Subject: Bench stand for hand pipettes

Hello,

We sell hand pipettes and consumables to teaching and research labs. Customers lay pipettes on the bench, where liquid runs back into the shaft and the nose picks up dirt. We would like a rotary carousel stand that holds a full bench set of nine, upright to within 5°, and brings any one to the front. We expect to sell 20,000 a year at a middle price.

Our pipettes weigh up to 130 g. The handle and upper body are up to 25 mm across. The finger hook is 9 mm wide, with an inside radius of about 10 mm. Measured from under the hook, the button is up to 50 mm above and the nose up to 230 mm below. Tips are always off. Leave at least 20 mm between neighbouring handles for gloved fingers.

Filled, the stand must fit a 220 mm circle, and pipettes must lift out under a shelf 400 mm above the bench. Empty, it should weigh no more than 1.1 kg.

One finger should turn it when full, with no more than 1 N at the edge, and on a level bench it should stay where it is left. The top edge should not move more than 1 mm when only one side is filled. It must not tip on a 10° slope with four neighbouring places filled. People will snatch it up full by the top, so allow for a 60 N upward pull.

It is wiped daily with 70% ethanol or dilute bleach, at 5 to 35 °C, and never autoclaved. The turning part should come off for washing without tools. What shows should be white, with no screws in sight.

Our contractor does moulding, machining, castings, sheet and press work and finishing, and buys standard parts from the usual catalogues.

Regards,
Product manager, laboratory supplies

# The design

## What nine pipettes ask of the stand

Nine places means a 40° pitch. Three load cases follow from the brief:

- **Full:** 9 × 0.13 kg × 9.81 = 11.5 N. The turning parts add about 2 N, so the bearing carries 13.5 N.
- **One-sided:** four neighbours sit at 20° and 60° either side of the worst direction, about 80 mm out. They tilt the rotor with 1.28 N × 80 × 2.88 = 295 N mm.
- **Snatched up:** 60 N upward on the top.

The program sets its ratings a little higher: 1.5 N on each place and 70 N upward on the cap.

## Hanging a pipette without a clip

| Way of holding | Result |
|---|---|
| Spring clip on the handle | Needs a push and a pull, and depends on handle shape |
| Cup under the nose | Touches the end that must stay clean |
| Hook over one disc | Nothing stops the body swinging |
| Hook over a disc, body against a lower ring | Gravity holds it; chosen |

The hook arches over a bridge about 10 mm wide, between a notch in the disc's edge and a slot behind it. The pipette's weight lies outboard of the hook, so the body swings in until a scallop in the lower ring stops it. It lies along the scallop's 3° drafted face. At their narrowest the notch has a 13.5 mm radius and the scallop 13 mm, for a 25 mm body.

Finger room alone would allow handles 66 mm from the axis. The slots behind them would then run into each other. With the handles at 77 mm, the slots sit at 43 mm and leave webs of about 7 mm, under which the disc can be supported.

The disc's top is 295 mm above the bench. A 230 mm nose hangs about 66 mm up, clear of the 40 mm high base.

## Where to put the bearing

| Layout | Movement at the top from 0.25 mm of bearing play |
|---|---|
| Column turns in a 30 mm deep socket in the base | 0.25 / 30 × 290 = 2.4 mm: fails |
| Rotor on one bush 11 mm long | 0.25 / 11 × 73 = 1.7 mm: fails |
| Rotor on two bushes, 90 mm between them | 0.25 / 90 × 73 = 0.2 mm: chosen |

The column stands still and the rotor turns on its upper end. A flanged bush at the bottom of the rotor's sleeve rests on the column's shoulder. A second bush at the top runs on a 9.75 mm pivot.

Ball bearings would turn more easily, but the rotor would run on after a push, and washing would reach them. Plain bushes supply the friction that stops it. With a friction coefficient of 0.25, assumed for PBT on ABS, and a mean flange radius of 15 mm, the full torque is 13.5 × 0.25 × 15 = 51 N mm, or 0.7 N at the 73 mm edge.

## Keeping it on its feet

Six feet on a 77 mm radius put the tipping line 77 × cos 30° = 67 mm from the axis. Apart from ballast, the stand weighs about 0.38 kg, centred some 160 mm up. I take the pipettes' centre at 250 mm.

| Ballast | Empty mass | Tips at, four neighbours filled |
|---|---|---|
| None | 0.38 kg | about 9°: fails |
| Steel plate, 178 × 3 mm | 0.93 kg | about 19°: chosen |
| Steel plate, 178 × 4 mm | 1.11 kg | over the mass limit |

For the 3 mm plate, the four pipettes move the centre of mass 0.13 × 80 × 2.88 / 1.45 = 21 mm sideways, at a height of about 134 mm. That leaves 46 mm to the tipping line, and atan(46 / 134) = 19°.

The plate also carries the feet and clamps the column. Three ears on the column's foot lie between the plate and bosses in the base, with screws from below and out of sight. The base's ribs touch the plate only near their outer ends, so the screws always pull on the ears.

## Two tiers that must line up

Disc and ring in one moulding would need side slides between the tiers all round. The disc is therefore separate. It lies on nine fins that rise from the ring beside the sleeve. Tapered teeth under it steer the fins into 2 mm keyways, so it seats only with notches over scallops. A cap on an M28 × 2 neck clamps it and serves as the carrying knob.

## Lifting by the cap, and taking it apart

A thumb screw in the column's end retains the rotor. It seats on a brass insert that holds its head 1 mm above the top bush, so tightening it never brakes the rotor. When the stand is lifted, the bush rises against the head. At 60 N the insert's grip in the plastic sees 60 / (π × 5 × 7.5) = 0.5 MPa.

For washing, the cap comes off in four turns, then the disc, the thumb screw and the rotor.

## Pieces, materials and processes

At 20,000 a year, moulds pay for the shaped pieces. White ABS is stiff, takes a good surface and needs no paint.

| Piece | Material, process | What the process asks |
|---|---|---|
| Base | ABS, injection moulded | 2.5 mm wall, 1.2 mm ribs, drafted socket |
| Column | ABS, injection moulded | Taper inside and out; open at both ends, so the long core is held at both |
| Rotor | ABS, injection moulded | Fins, sleeve and the ring's inside drafted both ways from a line 15 mm up; two jaws for the thread |
| Top disc | ABS, injection moulded | Cored from below, drafted skirt and slots |
| Cap | ABS, injection moulded | Unscrewing core; ribs that stop the cap turning with it |
| Ballast | DC01 steel, blanked, tumbled, zinc plated, epoxy powder coated | Holes wider than the plate is thick |
| Thrust bush | White PBT, injection moulded | Gate on the flange's rim, off the running faces |

Bought parts are the 10 × 12 × 7 flanged top bush, M4 insert, M4 × 8 stainless thumb screw, three stainless 3.5 × 16 thread-forming screws and six self-adhesive feet.

Crush ribs, 0.2 mm tight on the diameter, grip the column and both bushes. They take up moulding variation that a plain press fit in ABS would not.

## Order of assembly

1. Heat-set the insert in the column.
2. Press the base down over the column, notches onto ears.
3. Fit the ballast and three screws from below, then the feet.
4. Press both bushes into the rotor and lower it onto the column.
5. Fit the thumb screw, disc and cap. Check end play and free turning.

## Check against the brief

| Target | Verdict |
|---|---|
| Nine places, 20 mm between handles | Met as they hang: about 26 mm. Two handles pushed toward each other in their notches come to about 20 mm |
| Upright within 5° | Met: about 3° |
| 220 mm circle, filled | Met: about 190 mm; the base is 185 mm |
| Lift-out under 400 mm | Met: 296 + 50 + 15 mm lift = 361 mm |
| 1.1 kg empty | Met: 0.93 kg |
| No tipping at 10° | Met by calculation: about 19° |
| 1 N to turn, stays put when level | To be tested: 0.7 N estimated at a friction coefficient of 0.25. The PBT bush may reach 73 / (13.5 × 15) = 0.36 before it takes 1 N |
| Edge moves under 1 mm | To be tested: play gives 0.2 mm; bending of disc and base comes on top |
| 60 N upward pull | To be tested, the insert first |
| Ethanol and bleach | To be tested: ethanol on clamped ABS, and the wear of the PBT bush. Bleach would attack bare zinc plating underneath and the exposed edge of an acetal bush. The plate therefore has an epoxy powder coat over its zinc, one more finishing step, its three screws are stainless, and the bush is moulded in PBT |
| 5 to 35 °C | Met: far below the 80 °C at which ABS warps |
| Washing without tools | Met |
| White, no screws in sight | Met: the thrust bush shows a 1 mm edge under the sleeve, so it is moulded in a white grade |
| Middle price | Not costed |

I accept these weak spots, except the first, which stays open:

- The disc has no lip. A hook too short to reach the slot is held only by friction and can slide off. The brief gives no hook length, so we must ask you for the shortest hook's reach; if it misses the slot, the disc needs a lip.
- A disc set down almost exactly halfway between places stands 9 mm high on its teeth. The cap cannot start until the disc is turned slightly.
- On a 10° slope, a one-sided load may swing the rotor round, though the stand stays up.
- Spills drain past the column through a gap of only about 0.2 mm, so slowly.
- Ketones attack ABS, so acetone wipes are ruled out.

design.py (build123d, millimetres) builds the pieces and their assembly, and ends with product, the parts list, where each made piece names the folder of its shop programs. Its other words: bodies: what moves as one, the first standing still; joins: how the copies of a body hold; joints: a tree, each at 0 in the pose drawn; loose: taken away before the rest moves; order: each copy with the way it comes from, and how far; show: about six seconds of the product at work; prop: only held or worked on; carries: the load of its use; yearly: how many are made in a year; spec: the ratings, loads, sizes and flows of such a product; turn: leaves its place by turning.

FILE: design.py
"""Rotary carousel stand for nine hand pipettes."""
from math import cos, radians, sin, tan

from build123d import *


PLACES = 9
PITCH = 360 / PLACES
WALL = 2.5
THIN_WALL = 2
DRAFT = 0.5  # ribs, fins and tall walls
SEAT_DRAFT = 1
RIM_DRAFT = 3
EASE = 0.5  # broken edges
LEAD_IN = 1
ROOT_R = 0.7  # inside corners
RUN_PLAY = 0.25  # on the diameter
FIT_PLAY = 0.3
END_PLAY = 1
CRUSH_RIBS, CRUSH_R, CRUSH = 12, 0.8, 0.2  # ribs that grip the column and the bushes, tight on the diameter

# Feet, ballast and base screws
FEET, FOOT_CIRCLE_R = 6, 77
FOOT_D, FOOT_TIP_D, FOOT_H, FOOT_ROUND = 12, 9.3, 6, 1.8
BALLAST_D, BALLAST_T, DRAIN_D = 178, 3, 44
SCREWS, SCREW_AT, SCREW_HOLE = 3, 30.5, 4.2
SCREW_D, SCREW_L, SCREW_HEAD_D, SCREW_HEAD_H = 3.5, 16, 6.6, 2.9  # thread-forming, driven once to 0.5 N m

# Base
BASE_D, BASE_H, BASE_Z = 185, 39, 1.5
RIM_H, RIM_ROUND = 10, 2
FLARE_R, FLARE_H = 55, 20.5  # where the cone starts to sweep up
SOCKET_D = 37.5
SOCKET_WALL, MOUTH_H, GRIP_H = 1.6, 5, 6
BOSS_D, PILOT_D, PILOT_L = 7, 2.8, 18
RIBS, RIB_T, RIB_L, RELIEF_R = 6, 1.2, 60, 65

# Column and its insert
COLUMN_D, COLUMN_TAPER, SHOULDER_Z = 37.5, 0.6, 200  # across at the foot, narrowing to the shoulder
COLUMN_BORE, COLUMN_BORE_TAPER = 33.5, 0.9  # at the foot
EAR_W, EAR_T = 13, 3
LAND_D, LAND_H, JOURNAL_TOP_D, PIVOT_H = 25.6, 13, 20, 9
INSERT_D, INSERT_L, INSERT_PROUD = 5, 8, 0.5  # heat-set insert M4; it stands proud, so the thumb screw seats on brass
THUMB_D, THUMB_PITCH, THUMB_L, THUMB_HEAD_D, THUMB_HEAD_H, KNURLS, KNURL_W = 4, 0.7, 8, 16, 3.5, 46, 0.6  # DIN 653 M4

# Rotor and its bushes
RING_R, RING_H, RING_WALL = 82, 16, 3
SCALLOP_R, SCALLOP_AT = 13, 82
CORNER_R, INNER_CORNER_R = 3, 1
FIN_R, FIN_T, FIN_KNEE, SLEEVE_D = 38, 3, 6, 33.5
FIN_H, FIN_PARTING, SLEEVE_BORE, SLEEVE_RIB_H = 87, 15, 28.5, 30
NECK_D, NECK_PITCH, NECK_H, NECK_BORE = 28, 2, 19, 21.5  # M28 x 2
BUSH_BORE, BUSH_D, BUSH_FLANGE_D, BUSH_T = 10, 12, 18, 1  # flanged plain bush 10 x 12 x 7
HUB_BORE, HUB_H = BUSH_D + FIT_PLAY, 6
THRUST_D, THRUST_FLANGE_D, THRUST_T, THRUST_H = 28.2, 33, 1, 11
THRUST_BORE = LAND_D + RUN_PLAY + CRUSH / 2  # pressing in closes it by half the crush

# Top disc
DISC_R, DISC_H, DISC_T, DISC_ROUND = 73, 16, 3, 2
NOTCH_R, NOTCH_AT = 13.5, 74.5
SLOT_L, SLOT_W, SLOT_AT = 23, 13.5, 43
DISC_RIB_T, DISC_RIB_H = 1.5, 4
CROWN_R, CROWN_T, KEY_W, KEY_H, TOOTH_TIP = 19, 1.8, 2, 1.5, 1.2

# Cap
CAP_D, CAP_H, CAP_ROUND = 32, 28, 2
COLLAR_D, COLLAR_H, COLLAR_ROUND = 41.5, 5.5, 1
CAP_BORE, CAP_THREAD_H, CAP_RIBS, CAP_RIB_H = 25.6, 13.5, 12, 2.5

# The pipette that it holds, and its loads
PIPETTE_D, PIPETTE_GRAMS = 25, 100
PIPETTE_OUTLINE = [(0, -200), (2.4, -200), (3, -185), (4, -185), (6, -120), (PIPETTE_D / 2, -105), (PIPETTE_D / 2, 22),
                   (3, 26), (3, 40), (8, 40), (7, 46), (0, 46)]  # tip cone, shaft, handle, plunger, button
HOOK_R, HOOK_SWEEP, HOOK_W, HOOK_T, HOOK_H = 10, 150, 9, 4, 19  # a finger's arch
PIPETTE_R, PIPETTE_DROP, PIPETTE_LEAN = 76.8, 7.55, 3.2  # where it comes to rest
PIPETTE_ANGLE, PIPETTE_LIFT = 2.5 * PITCH, 15
RATED_N, CARRY_N = 1.5, 70  # on each place; upward on the cap

COLUMN_Z = FOOT_H + BALLAST_T
BALLAST_SEAT = COLUMN_Z - BASE_Z
ROTOR_Z = SHOULDER_Z + THRUST_T
ROTOR_H = FIN_H + NECK_H
RETAINER_Z = ROTOR_Z + ROTOR_H + BUSH_T + END_PLAY
COLUMN_H = RETAINER_Z - INSERT_PROUD - COLUMN_Z
CAP_Z = ROTOR_Z + FIN_H + DISC_RIB_H + DISC_T
DISC_Z = CAP_Z - DISC_H
NECK_THREAD = {"male": True, "d": NECK_D, "pitch": NECK_PITCH, "from": [0, 0, ROTOR_H], "to": [0, 0, CAP_Z - ROTOR_Z]}
CAP_THREAD = {"male": False, "d": NECK_D, "pitch": NECK_PITCH, "from": [0, 0, COLLAR_H - THIN_WALL], "to": [0, 0, CAP_THREAD_H]}
PIPETTE_PLACE = Rot(Z=PIPETTE_ANGLE) * Pos(PIPETTE_R, 0, CAP_Z - PIPETTE_DROP) * Rot(Y=-PIPETTE_LEAN)
UP = (Align.CENTER, Align.CENTER, Align.MIN)


def lean(height, angle=DRAFT):
    """How far a drafted face moves over a height."""
    return height * tan(radians(angle))


def polar(radius, angle, z):
    return [radius * cos(radians(angle)), radius * sin(radians(angle)), z]


def corner(sketch, x, y):
    return sketch.vertices().sort_by_distance((x, y, 0))[0]


def lobed(radius, seat_r, seat_at, inset=0, corner_r=CORNER_R):
    """A tier's outline: a circle with a round seat at each place."""
    with BuildSketch() as outline:
        Circle(radius - inset)
        with PolarLocations(seat_at, PLACES, PITCH / 2):
            Circle(seat_r + inset, mode=Mode.SUBTRACT)
        fillet(outline.vertices(), corner_r)
    return outline.sketch


def ears(play=0):
    """The outline of the column's ears, one at each base screw."""
    with BuildSketch() as outline:
        with PolarLocations(SCREW_AT / 2, SCREWS):
            SlotCenterToCenter(SCREW_AT, EAR_W + 2 * play)
        Circle(COLUMN_BORE / 2 + EASE, mode=Mode.SUBTRACT)
    return outline.sketch


def crush_ribs(d, z, height, taper=0):
    """Ribs in a bore, from z upward, that grip a shaft which is d across at z and narrows by its taper."""
    with BuildPart() as rib:
        with BuildSketch(Plane.XY.offset(z)):
            Circle(CRUSH_R)
        extrude(amount=height / cos(radians(taper)), dir=(-lean(1, taper), 0, 1))
    with BuildPart() as ribs:
        with PolarLocations((d - CRUSH) / 2 + CRUSH_R, CRUSH_RIBS, 180 / CRUSH_RIBS):
            add(rib.part)
    return ribs.part


def make_base():
    """A flared shell. The column comes through its socket from below; spills drain between the crush ribs."""
    rim, mouth, waist_z = BASE_D / 2, SOCKET_D / 2, BASE_H - MOUTH_H
    rim_top = rim - lean(RIM_H, RIM_DRAFT)
    waist = mouth - lean(MOUTH_H, SEAT_DRAFT)
    entry = waist + lean(waist_z - BALLAST_SEAT, SEAT_DRAFT)
    crown, apex = (mouth + ROOT_R, BASE_H), (entry + SOCKET_WALL + lean(waist_z), BASE_H - MOUTH_H)
    grip_z = waist_z - GRIP_H
    pilot = PILOT_D / 2 + lean(SCREW_L - BALLAST_T - EAR_T) / 2  # true to size halfway along the thread
    with BuildPart() as hollow:  # underside with ribs and screw bosses
        with BuildSketch(Plane.XZ) as section:
            with BuildLine():
                Polyline(apex, (entry + SOCKET_WALL, BALLAST_SEAT), (0, BALLAST_SEAT), (0, 0), (rim - WALL, 0), (rim_top - WALL, RIM_H - THIN_WALL))
                cone = Line((rim_top - WALL, RIM_H - THIN_WALL), (FLARE_R, FLARE_H - WALL))
                TangentArc(cone @ 1, apex, tangent=cone % 1)
            make_face()
            fillet([corner(section, rim, RIM_H), corner(section, *apex)], ROOT_R)
        revolve()
        with BuildSketch(Plane.XY.offset(BALLAST_SEAT)):
            with PolarLocations(entry, RIBS):
                Rectangle(RIB_L, RIB_T, align=(Align.MIN, Align.CENTER))
        extrude(amount=BASE_H, taper=-DRAFT, mode=Mode.SUBTRACT)
        with Locations((0, 0, BALLAST_SEAT)), PolarLocations(SCREW_AT, SCREWS):
            Cone(BOSS_D / 2, BOSS_D / 2 + lean(BASE_H), BASE_H, align=UP, mode=Mode.SUBTRACT)
    with BuildPart() as base:
        with BuildSketch(Plane.XZ) as section:
            with BuildLine():
                Polyline(crown, (mouth, BASE_H), (waist, waist_z), (entry, BALLAST_SEAT), (entry, 0), (rim, 0), (rim_top, RIM_H))
                cone = Line((rim_top, RIM_H), (FLARE_R, FLARE_H))
                TangentArc(cone @ 1, crown, tangent=cone % 1)
            make_face()
            fillet(corner(section, rim, RIM_H), RIM_ROUND)
            fillet(corner(section, mouth, BASE_H), EASE)
        revolve()
        add(hollow.part, mode=Mode.SUBTRACT)
        with BuildSketch():  # only the ribs' ends meet the ballast, so the screws always clamp the ears
            Circle(RELIEF_R)
            Circle(DRAIN_D / 2, mode=Mode.SUBTRACT)
            add(ears(FIT_PLAY))  # notches that key the column
        extrude(amount=BALLAST_SEAT + EAR_T, mode=Mode.SUBTRACT)
        with Locations((0, 0, BALLAST_SEAT + EAR_T)), PolarLocations(SCREW_AT, SCREWS):
            Cone(pilot, pilot - lean(PILOT_L), PILOT_L, align=UP, mode=Mode.SUBTRACT)
        chamfer(base.edges(Select.LAST).filter_by(GeomType.CIRCLE).group_by(Axis.Z)[0], EASE)
        add(crush_ribs(COLUMN_D - 2 * lean(grip_z - BALLAST_SEAT, COLUMN_TAPER), grip_z, GRIP_H, COLUMN_TAPER))
    return base.part


def make_column():
    """Ears, shaft, shoulder, lower land, relieved journal and top pivot. The journal's head centres the rotor's neck
    before the pivot reaches the top bush."""
    shoulder, head = SHOULDER_Z - COLUMN_Z, COLUMN_H - PIVOT_H
    land, journal, pivot = LAND_D / 2, JOURNAL_TOP_D / 2, (BUSH_BORE - RUN_PLAY) / 2
    land_top = land - lean(LAND_H, SEAT_DRAFT)
    with BuildPart() as column:
        extrude(ears(), EAR_T, taper=SEAT_DRAFT)
        with PolarLocations(SCREW_AT, SCREWS):
            Hole(SCREW_HOLE / 2)
        with BuildSketch(Plane.XZ) as section:
            Polygon((COLUMN_BORE / 2, 0), (COLUMN_D / 2, 0), (COLUMN_D / 2 - lean(shoulder, COLUMN_TAPER), shoulder),
                    (land, shoulder), (land_top, shoulder + LAND_H), (journal, head), (pivot, head), (pivot, COLUMN_H),
                    (INSERT_D / 2, COLUMN_H), (INSERT_D / 2, head - WALL), (journal - WALL, head - WALL),
                    (land_top - WALL, shoulder + LAND_H), (land - WALL, shoulder - WALL),
                    (COLUMN_BORE / 2 - lean(shoulder, COLUMN_BORE_TAPER), shoulder - WALL - LEAD_IN), align=None)
            fillet([corner(section, journal, head), corner(section, INSERT_D / 2, head - WALL)], LEAD_IN)
            fillet([corner(section, pivot, head), corner(section, land, shoulder), corner(section, journal - WALL, head - WALL)], EASE)
            chamfer(corner(section, pivot, COLUMN_H), LEAD_IN)
        revolve()
        fillet(column.edges(Select.NEW).group_by(Axis.Z)[-1], EASE)  # the ears' roots
    return column.part


def make_thrust_bush():
    """Pressed into the rotor's sleeve: its flange runs on the column's shoulder, its bore on the land"""
    with BuildPart() as bush:
        with BuildSketch(Plane.XZ) as section:
            Polygon((THRUST_BORE / 2, 0), (THRUST_FLANGE_D / 2, 0), (THRUST_FLANGE_D / 2, THRUST_T), (THRUST_D / 2, THRUST_T),
                    (THRUST_D / 2 - lean(THRUST_H - THRUST_T), THRUST_H), (THRUST_BORE / 2 - lean(THRUST_H, SEAT_DRAFT), THRUST_H), align=None)
            fillet(corner(section, THRUST_D / 2, THRUST_T), EASE)
            chamfer([corner(section, 0, 0), corner(section, THRUST_D / 2, THRUST_H)], EASE)
        revolve()
    return bush.part


def make_fin():
    """An L-shaped blade, thickest at its parting line and drafted both ways from there."""
    root, tip = SLEEVE_BORE / 2 + 1, RING_R - RING_WALL / 2
    with BuildPart() as fin:
        with BuildSketch(Plane.XZ) as side:
            Polygon((root, 0), (tip, 0), (tip, RING_H), (FIN_R, RING_H), (FIN_R - lean(FIN_H), FIN_H), (root, FIN_H), align=None)
            fillet(corner(side, FIN_R, RING_H), FIN_KNEE)
        extrude(amount=FIN_T, both=True)
        with BuildSketch(Plane.YZ):
            Polygon((0, 0), (FIN_T / 2 - lean(FIN_PARTING, SEAT_DRAFT), 0), (FIN_T / 2, FIN_PARTING),
                    (FIN_T / 2 - lean(FIN_H - FIN_PARTING), FIN_H), (0, FIN_H), align=None)
            mirror(about=Plane.YZ)
        extrude(amount=RING_R, mode=Mode.INTERSECT)
        front = fin.edges().filter_by_position(Axis.X, FIN_R - 1, tip - 1).filter_by_position(Axis.Z, RING_H - EASE, FIN_H)
        fillet(front.filter_by(Axis.Y, reverse=True), EASE)
    return fin.part


def make_rotor():
    sleeve, bore, neck_bore = SLEEVE_D / 2, SLEEVE_BORE / 2, NECK_BORE / 2
    hub, ceiling = HUB_BORE / 2 + THIN_WALL, ROTOR_H - WALL
    waist = RING_WALL + lean(FIN_PARTING, RIM_DRAFT)
    fin = make_fin()
    with BuildPart() as rotor:
        extrude(lobed(RING_R, SCALLOP_R, SCALLOP_AT), RING_H, taper=RIM_DRAFT)
        fillet(rotor.faces().filter_by(Axis.Z).edges(), EASE)
        # Like the fins, the ring's inside and the sleeve's outside are drafted both ways from the parting line.
        for z in (0, RING_H):
            flare = lean(abs(FIN_PARTING - z), RIM_DRAFT)
            opening = lobed(RING_R, SCALLOP_R, SCALLOP_AT, waist - flare, INNER_CORNER_R + flare)
            extrude(Pos(Z=z) * opening, FIN_PARTING - z, taper=RIM_DRAFT, mode=Mode.SUBTRACT)
        with PolarLocations(0, PLACES):
            add(fin)
        with BuildSketch(Plane.XZ) as section:  # sleeve
            Polygon((bore, 0), (sleeve - lean(FIN_PARTING), 0), (sleeve, FIN_PARTING), (sleeve - lean(FIN_H - FIN_PARTING), FIN_H),
                    (NECK_D / 2, FIN_H), (NECK_D / 2, ROTOR_H), (HUB_BORE / 2, ROTOR_H), (HUB_BORE / 2, ROTOR_H - HUB_H),
                    (hub, ROTOR_H - HUB_H), (hub + lean(HUB_H), ceiling), (neck_bore - lean(NECK_H), ceiling),
                    (neck_bore, FIN_H - LEAD_IN), (bore - lean(FIN_H, SEAT_DRAFT), FIN_H - 2 * THIN_WALL), align=None)
            chamfer([corner(section, NECK_D / 2, ROTOR_H), corner(section, bore, 0)], EASE)
            fillet([corner(section, hub, ceiling), corner(section, neck_bore, ceiling), corner(section, NECK_D / 2, FIN_H)], ROOT_R)
        revolve()
        fillet(rotor.edges(Select.NEW).filter_by(lambda e: e.length > FIN_PARTING), EASE)  # the fins' roots
        add([crush_ribs(THRUST_D, LEAD_IN, SLEEVE_RIB_H, DRAFT), crush_ribs(BUSH_D, ROTOR_H - HUB_H, HUB_H)])
    return rotor.part


def make_crown():
    """Tapered teeth under the disc, one in each bay of the rotor. Their flanks steer the fins into the keyways,
    so the disc seats only with its notches over the scallops"""
    ceiling = DISC_H - DISC_T
    roof, slim = ceiling - DISC_RIB_H, lean(ceiling)
    with BuildPart() as keyway:
        for r in (CROWN_R - WALL, CROWN_R + WALL):
            with BuildSketch(Plane.YZ.offset(r)):
                Polygon((0, 0), (lean(r, PITCH / 2) - TOOTH_TIP / 2, 0), (KEY_W / 2, roof - KEY_H), (KEY_W / 2, roof), (0, roof), align=None)
                mirror(about=Plane.YZ)
        loft()
    with BuildPart() as crown:
        with BuildSketch(Plane.XZ):
            Polygon((CROWN_R + slim, 0), (CROWN_R + CROWN_T - slim, 0), (CROWN_R + CROWN_T, ceiling), (CROWN_R, ceiling), align=None)
        revolve()
        with PolarLocations(0, PLACES):
            add(keyway.part, mode=Mode.SUBTRACT)
        fillet(crown.edges().group_by(Axis.Z)[0].filter_by(GeomType.CIRCLE, reverse=True), LEAD_IN)
    return crown.part


def make_top_disc():
    ceiling, rib_at = DISC_H - DISC_T, CROWN_R + EASE
    with BuildPart() as hollow:
        extrude(lobed(DISC_R, NOTCH_R, NOTCH_AT, WALL, INNER_CORNER_R + ROOT_R), ceiling, taper=RIM_DRAFT)
        fillet(hollow.edges().group_by(Axis.Z)[-1], ROOT_R)
    with BuildPart() as rib:  # it lies on a fin and carries that lobe
        with BuildSketch(Plane.YZ.offset(rib_at)) as section:
            with Locations((0, ceiling)):
                Rectangle(2 * DISC_RIB_T, EASE, align=(Align.CENTER, Align.MIN))
                Trapezoid(DISC_RIB_T, DISC_RIB_H, 90 - SEAT_DRAFT, rotation=180, align=(Align.CENTER, Align.MIN))
            fillet([corner(section, side * DISC_RIB_T / 2, ceiling) for side in (1, -1)], EASE)
        extrude(amount=DISC_R - THIN_WALL - rib_at)
    with BuildPart() as disc:
        extrude(lobed(DISC_R, NOTCH_R, NOTCH_AT), DISC_H, taper=RIM_DRAFT)
        fillet(disc.edges().group_by(Axis.Z)[-1], DISC_ROUND)
        fillet(disc.edges().group_by(Axis.Z)[0], EASE)
        add(hollow.part, mode=Mode.SUBTRACT)
        with BuildSketch(Plane.XY.offset(DISC_H).reverse()):
            with PolarLocations(SLOT_AT, PLACES, PITCH / 2):
                SlotOverall(SLOT_L, SLOT_W, rotation=90)
        extrude(amount=2 * DISC_T, taper=RIM_DRAFT, mode=Mode.SUBTRACT)
        fillet(disc.edges(Select.LAST).group_by(Axis.Z)[-1], EASE)
        Hole((NECK_D + FIT_PLAY) / 2)
        add(make_crown())
        fillet(disc.edges(Select.LAST).group_by(Axis.Z)[-1], EASE)
        with PolarLocations(0, PLACES):
            add(rib.part)
    return disc.part


def make_cap():
    """The carrying knob: it screws onto the rotor's neck, and its collar clamps the disc onto the fins."""
    collar, knob, thread, bore = COLLAR_D / 2, CAP_D / 2, NECK_D / 2, CAP_BORE / 2
    step, ceiling, run_out = COLLAR_H - THIN_WALL, CAP_H - WALL, CAP_THREAD_H + NECK_PITCH
    with BuildPart() as cap:
        with BuildSketch(Plane.XZ) as section:
            Polygon((collar - THIN_WALL, 0), (collar, 0), (collar - lean(COLLAR_H, SEAT_DRAFT), COLLAR_H), (knob + lean(CAP_H), COLLAR_H),
                    (knob, CAP_H), (0, CAP_H), (0, ceiling), (bore - lean(ceiling - run_out, SEAT_DRAFT), ceiling), (bore, run_out),
                    (thread, CAP_THREAD_H), (thread, step), (collar - THIN_WALL - lean(step, SEAT_DRAFT), step), align=None)
            fillet(corner(section, knob, CAP_H), CAP_ROUND)
            fillet(corner(section, collar, COLLAR_H), COLLAR_ROUND)
            fillet([corner(section, bore, ceiling), corner(section, collar - THIN_WALL, step)], ROOT_R)
            fillet(corner(section, knob, COLLAR_H), EASE)
            chamfer(corner(section, thread, step), EASE)
        revolve()
        with BuildSketch(Plane.XY.offset(step)):  # ribs under the collar hold the cap while the mould's core unscrews
            with PolarLocations(thread + LEAD_IN, CAP_RIBS):
                Rectangle(collar - thread - 2 * LEAD_IN, RIB_T, align=(Align.MIN, Align.CENTER))
        extrude(amount=-CAP_RIB_H)
    return cap.part


def make_ballast():
    """It fills the base's skirt; the socket drains through its middle"""
    with BuildPart() as ballast:
        Cylinder(BALLAST_D / 2, BALLAST_T, align=UP)
        Hole(DRAIN_D / 2)
        with PolarLocations(SCREW_AT, SCREWS):
            Hole(SCREW_HOLE / 2)
    return ballast.part


def make_top_bush():
    with BuildPart() as bush:
        Cylinder(BUSH_FLANGE_D / 2, BUSH_T, align=UP)
        with Locations((0, 0, -HUB_H)):
            Cylinder(BUSH_D / 2, HUB_H, align=UP)
        chamfer(bush.edges().sort_by(Axis.Z)[0], EASE)
        Hole(BUSH_BORE / 2)
    return bush.part


def make_insert():
    with BuildPart() as insert:
        with Locations((0, 0, -INSERT_L)):
            Cylinder(INSERT_D / 2, INSERT_L, align=UP)
        Hole(THUMB_D / 2)
    return insert.part


def make_thumb_screw():
    with BuildPart() as screw:
        Cylinder(THUMB_HEAD_D / 2, THUMB_HEAD_H, align=UP)
        chamfer(screw.edges().filter_by(GeomType.CIRCLE), EASE)
        with Locations((0, 0, -THUMB_L)):
            Cylinder(THUMB_D / 2, THUMB_L, align=UP)
        chamfer(screw.edges().sort_by(Axis.Z)[0], EASE)
        with PolarLocations(THUMB_HEAD_D / 2, KNURLS):
            Box(KNURL_W, KNURL_W, THUMB_HEAD_H, rotation=(0, 0, 45), align=UP, mode=Mode.SUBTRACT)
    return screw.part


def make_base_screw():
    with BuildPart() as screw:  # point and cross recess
        Cylinder(SCREW_HEAD_D / 2, SCREW_HEAD_H, align=UP)
        fillet(screw.edges().sort_by(Axis.Z)[-1], SCREW_HEAD_D / 4)
        with BuildSketch(Plane.XY.offset(SCREW_HEAD_H)):
            Rectangle(SCREW_D, 1)
            Rectangle(1, SCREW_D)
        extrude(amount=-0.6 * SCREW_HEAD_H, mode=Mode.SUBTRACT)
        with Locations((0, 0, -SCREW_L)):
            Cylinder(SCREW_D / 2, SCREW_L, align=UP)
        chamfer(screw.edges().sort_by(Axis.Z)[0], EASE)
    return screw.part


def make_foot():
    with BuildPart() as foot:
        with Locations((0, 0, -FOOT_H)):
            Cone(FOOT_TIP_D / 2, FOOT_D / 2, FOOT_H, align=UP)
        fillet(foot.edges().sort_by(Axis.Z)[0], FOOT_ROUND)
    return foot.part


def make_pipette():
    """A hand pipette of the usual form. Its finger hook arches over the disc between notch and slot,
    and its handle leans in the scallop"""
    handle = PIPETTE_D / 2
    with BuildPart() as pipette:
        with BuildSketch(Plane.XZ) as section:
            Polygon(*PIPETTE_OUTLINE, align=None)
            fillet(section.vertices().group_by(Axis.X)[-1], HOOK_T)
        revolve()
        with BuildSketch(Plane.XZ):
            with BuildLine():
                arch = CenterArc((EASE - handle - HOOK_R, 0), HOOK_R, 0, HOOK_SWEEP)
                tip = JernArc(arch @ 1, arch % 1, HOOK_T / 2, -180)
                back = TangentArc(tip @ 1, (-handle, HOOK_H), tangent=tip % 1)
                Polyline(back @ 1, (0, HOOK_H), (0, -2 * HOOK_H), arch @ 0)
            make_face()
        extrude(amount=HOOK_W / 2, both=True)
    return pipette.part


if __name__ == "__main__":
    foot, base_screw = make_foot(), make_base_screw()
    assembly = Compound(children=[
        Location((0, 0, BASE_Z)) * make_base(),  # Base-1
        Location((0, 0, FOOT_H)) * make_ballast(),  # Ballast-1
        *[Location(polar(FOOT_CIRCLE_R, k * 360 / FEET, FOOT_H)) * foot for k in range(FEET)],  # Foot
        *[Location(polar(SCREW_AT, k * 360 / SCREWS, FOOT_H), (180, 0, 0)) * base_screw for k in range(SCREWS)],  # Base screw
        Location((0, 0, COLUMN_Z)) * make_column(),  # Column-1
        Location((0, 0, RETAINER_Z)) * make_insert(),  # Insert-1
        Location((0, 0, SHOULDER_Z)) * make_thrust_bush(),  # Thrust bush-1
        Location((0, 0, ROTOR_Z)) * make_rotor(),  # Rotor-1
        Location((0, 0, ROTOR_Z + ROTOR_H)) * make_top_bush(),  # Top bush-1
        Location((0, 0, RETAINER_Z)) * make_thumb_screw(),  # Thumb screw-1
        Location((0, 0, DISC_Z)) * make_top_disc(),  # Top disc-1
        Location((0, 0, CAP_Z)) * make_cap(),  # Cap-1
        PIPETTE_PLACE * make_pipette(),  # Pipette-1
    ])

WHITE_ABS = {"material": "ABS", "finish": "#e4e4e8 plastic"}
ABOVE, BELOW = [0, 0, 1], [0, 0, -1]
PIPETTE_N = PIPETTE_GRAMS * 0.0098
PIPETTE_GRIP = list((PIPETTE_PLACE * Pos(PIPETTE_D / 2, 0, -2 * HOOK_H)).position)

product = {
    "name": "Rotary pipette carousel stand, nine places",
    "yearly": 20000,
    "pieces": {
        "Base": {"folder": "base", **WHITE_ABS},
        "Column": {"folder": "column", **WHITE_ABS},
        "Rotor": {"folder": "rotor", **WHITE_ABS, "threads": [NECK_THREAD]},
        "Top disc": {"folder": "top_disc", **WHITE_ABS},
        "Cap": {"folder": "cap", **WHITE_ABS, "threads": [CAP_THREAD]},
        "Ballast": {"folder": "ballast", "material": "steel DC01", "finish": "white powder coat"},  # epoxy, over zinc plating
        "Thrust bush": {"folder": "thrust_bush", "material": "PBT", "finish": "#e4e4e8 plastic"},
        "Foot": {"bought": "self-adhesive rubber foot 12 x 6, 2 kg", "material": "polyurethane", "finish": "black rubber", "grams": 0.6},
        "Top bush": {"bought": "flanged plain bush 10 x 12 x 7, flange 18, plastic", "material": "filled pa6 with solid lubricant",
                     "finish": "dark grey plastic", "grams": 0.6},
        "Base screw": {"bought": f"TAPPING {SCREW_D}x{SCREW_L}", "material": "stainless steel A2", "finish": "stainless steel"},
        "Insert": {"bought": f"INSERT M{THUMB_D}x{INSERT_L}"},
        "Thumb screw": {"bought": "knurled thumb screw M4 x 8, low, head 16 x 3.5", "material": "stainless steel 303", "finish": "stainless steel",
                        "grams": 6, "threads": [{"male": True, "d": THUMB_D, "pitch": THUMB_PITCH, "from": [0, 0, 0], "to": [0, 0, -THUMB_L]}]},
        "Pipette": {"bought": "single-channel micropipette 200 ul", "prop": True, "material": "PP", "finish": "#c8ccd4 plastic", "grams": PIPETTE_GRAMS},
    },
    "bodies": {"stand": ["Base-1"], "carousel": ["Rotor-1", "Thrust bush-1", "Top bush-1", "Top disc-1", "Cap-1"], "pipette": ["Pipette-1"]},
    # Column and bushes are pressed into crush ribs, the insert is pressed in hot, and the feet are self-adhesive.
    "joins": [["Column-1", "Base-1", "press"], ["Insert-1", "Column-1", "press"],
              ["Thrust bush-1", "Rotor-1", "press"], ["Top bush-1", "Rotor-1", "press"],
              *[[f"Foot-{k + 1}", "Ballast-1", "glue"] for k in range(FEET)]],
    "joints": [
        # Endless either way; only the friction of its own weight keeps it where it is left.
        {"name": "turn", "type": "hinge", "on": "stand", "moves": "carousel", "at": [0, 0, ROTOR_Z], "axis": ABOVE},
        # A pipette hangs free: it is lifted clear of the slot, then drawn outward. Only the lift is a joint
        {"name": "lift", "type": "slide", "on": "carousel", "moves": "pipette", "at": polar(PIPETTE_R, PIPETTE_ANGLE, CAP_Z),
         "axis": ABOVE, "range": [0, PIPETTE_LIFT], "loose": True},
    ],
    "order": [
        {"group": "post", "steps": [{"put": ["Column-1"]}, {"put": ["Insert-1"], "from": ABOVE, "travel": 15}]},
        {"put": ["@post"]},
        {"put": ["Base-1"], "from": ABOVE, "travel": 320},
        {"put": ["Ballast-1"], "from": BELOW, "travel": 20},
        {"put": [f"Base screw-{k + 1}" for k in range(SCREWS)], "from": BELOW, "travel": 30},
        {"put": [f"Foot-{k + 1}" for k in range(FEET)], "from": BELOW, "travel": 20},
        {"group": "rotor", "steps": [{"put": ["Rotor-1"]}, {"put": ["Thrust bush-1"], "from": BELOW, "travel": 20},
                                     {"put": ["Top bush-1"], "from": ABOVE, "travel": 15}]},
        {"put": ["@rotor"], "from": ABOVE, "travel": 120},
        {"put": ["Thumb screw-1"], "from": ABOVE, "travel": 20},
        {"put": ["Top disc-1"], "from": ABOVE, "travel": 45},
        {"put": ["Cap-1"], "from": ABOVE, "travel": 30},
        {"put": ["Pipette-1"], "path": [[0, 0, PIPETTE_LIFT], polar(50, PIPETTE_ANGLE, 0)]},
    ],
    "show": [{"move": {"turn": 5 * PITCH}, "seconds": 2}, {"move": {"lift": PIPETTE_LIFT}, "seconds": 1},
             {"move": {"lift": 0}, "seconds": 1}, {"move": {"turn": 360}, "seconds": 2}],
    "carries": [{"on": ["Top disc-1"], "newtons": PLACES * RATED_N}],
    "spec": {
        "size": [BASE_D, BASE_D, CAP_Z + CAP_H], "grams": 930,  # empty
        "mates": [],  # pipette hooks and handles follow no standard
        "wetted": [], "meets": ["water", "ethanol", "bleach"], "range_c": [4, 40],
        "loads": [{"on": "Top disc-1", "newtons": RATED_N, "way": BELOW, "at": polar(SLOT_AT + SLOT_W, PITCH / 2, CAP_Z)},
                  {"on": "Cap-1", "newtons": CARRY_N, "way": ABOVE, "at": [0, 0, CAP_Z + CAP_H]}],
        "acts": [
            # N mm with one pipette; about 60 with all places at their rated load.
            {"act": "turn the carousel to bring a pipette forward", "joint": "turn", "from": 0, "to": 180,
             "grip": "Top disc-1", "at": [DISC_R - EASE, 0, DISC_Z + DISC_H / 2], "hold": "Base-1",
             "by": [["Thrust bush-1", "Column-1"], ["Top bush-1", "Column-1"], "weight"],
             "curve": [[0, 0], [1, 16], [4, 13], [180, 13]], "source": "worked"},
            {"act": "lift the pipette off its seat", "joint": "lift", "from": 0, "to": PIPETTE_LIFT,
             "grip": "Pipette-1", "at": PIPETTE_GRIP, "hold": "Base-1", "by": ["weight"],
             "curve": [[0, 0], [0.2, PIPETTE_N], [PIPETTE_LIFT, PIPETTE_N]], "source": "worked"},
            {"act": "lower the pipette onto its seat", "joint": "lift", "from": PIPETTE_LIFT, "to": 0,
             "grip": "Pipette-1", "at": PIPETTE_GRIP, "hold": "Base-1", "by": ["weight"],
             "curve": [[PIPETTE_LIFT, -PIPETTE_N], [0.2, -PIPETTE_N], [0, 0]], "source": "worked"},
            {"act": "lift the stand by its cap", "mate": "bench", "from": 0, "to": 50,
             "grip": "Cap-1", "at": [CAP_D / 2, 0, CAP_Z + CAP_H / 2], "by": ["weight"],
             "curve": [[0, 0], [0.1, 3], [END_PLAY, 3], [1, 10.1], [50, 10.1]], "source": "worked"},
        ],
    },
}
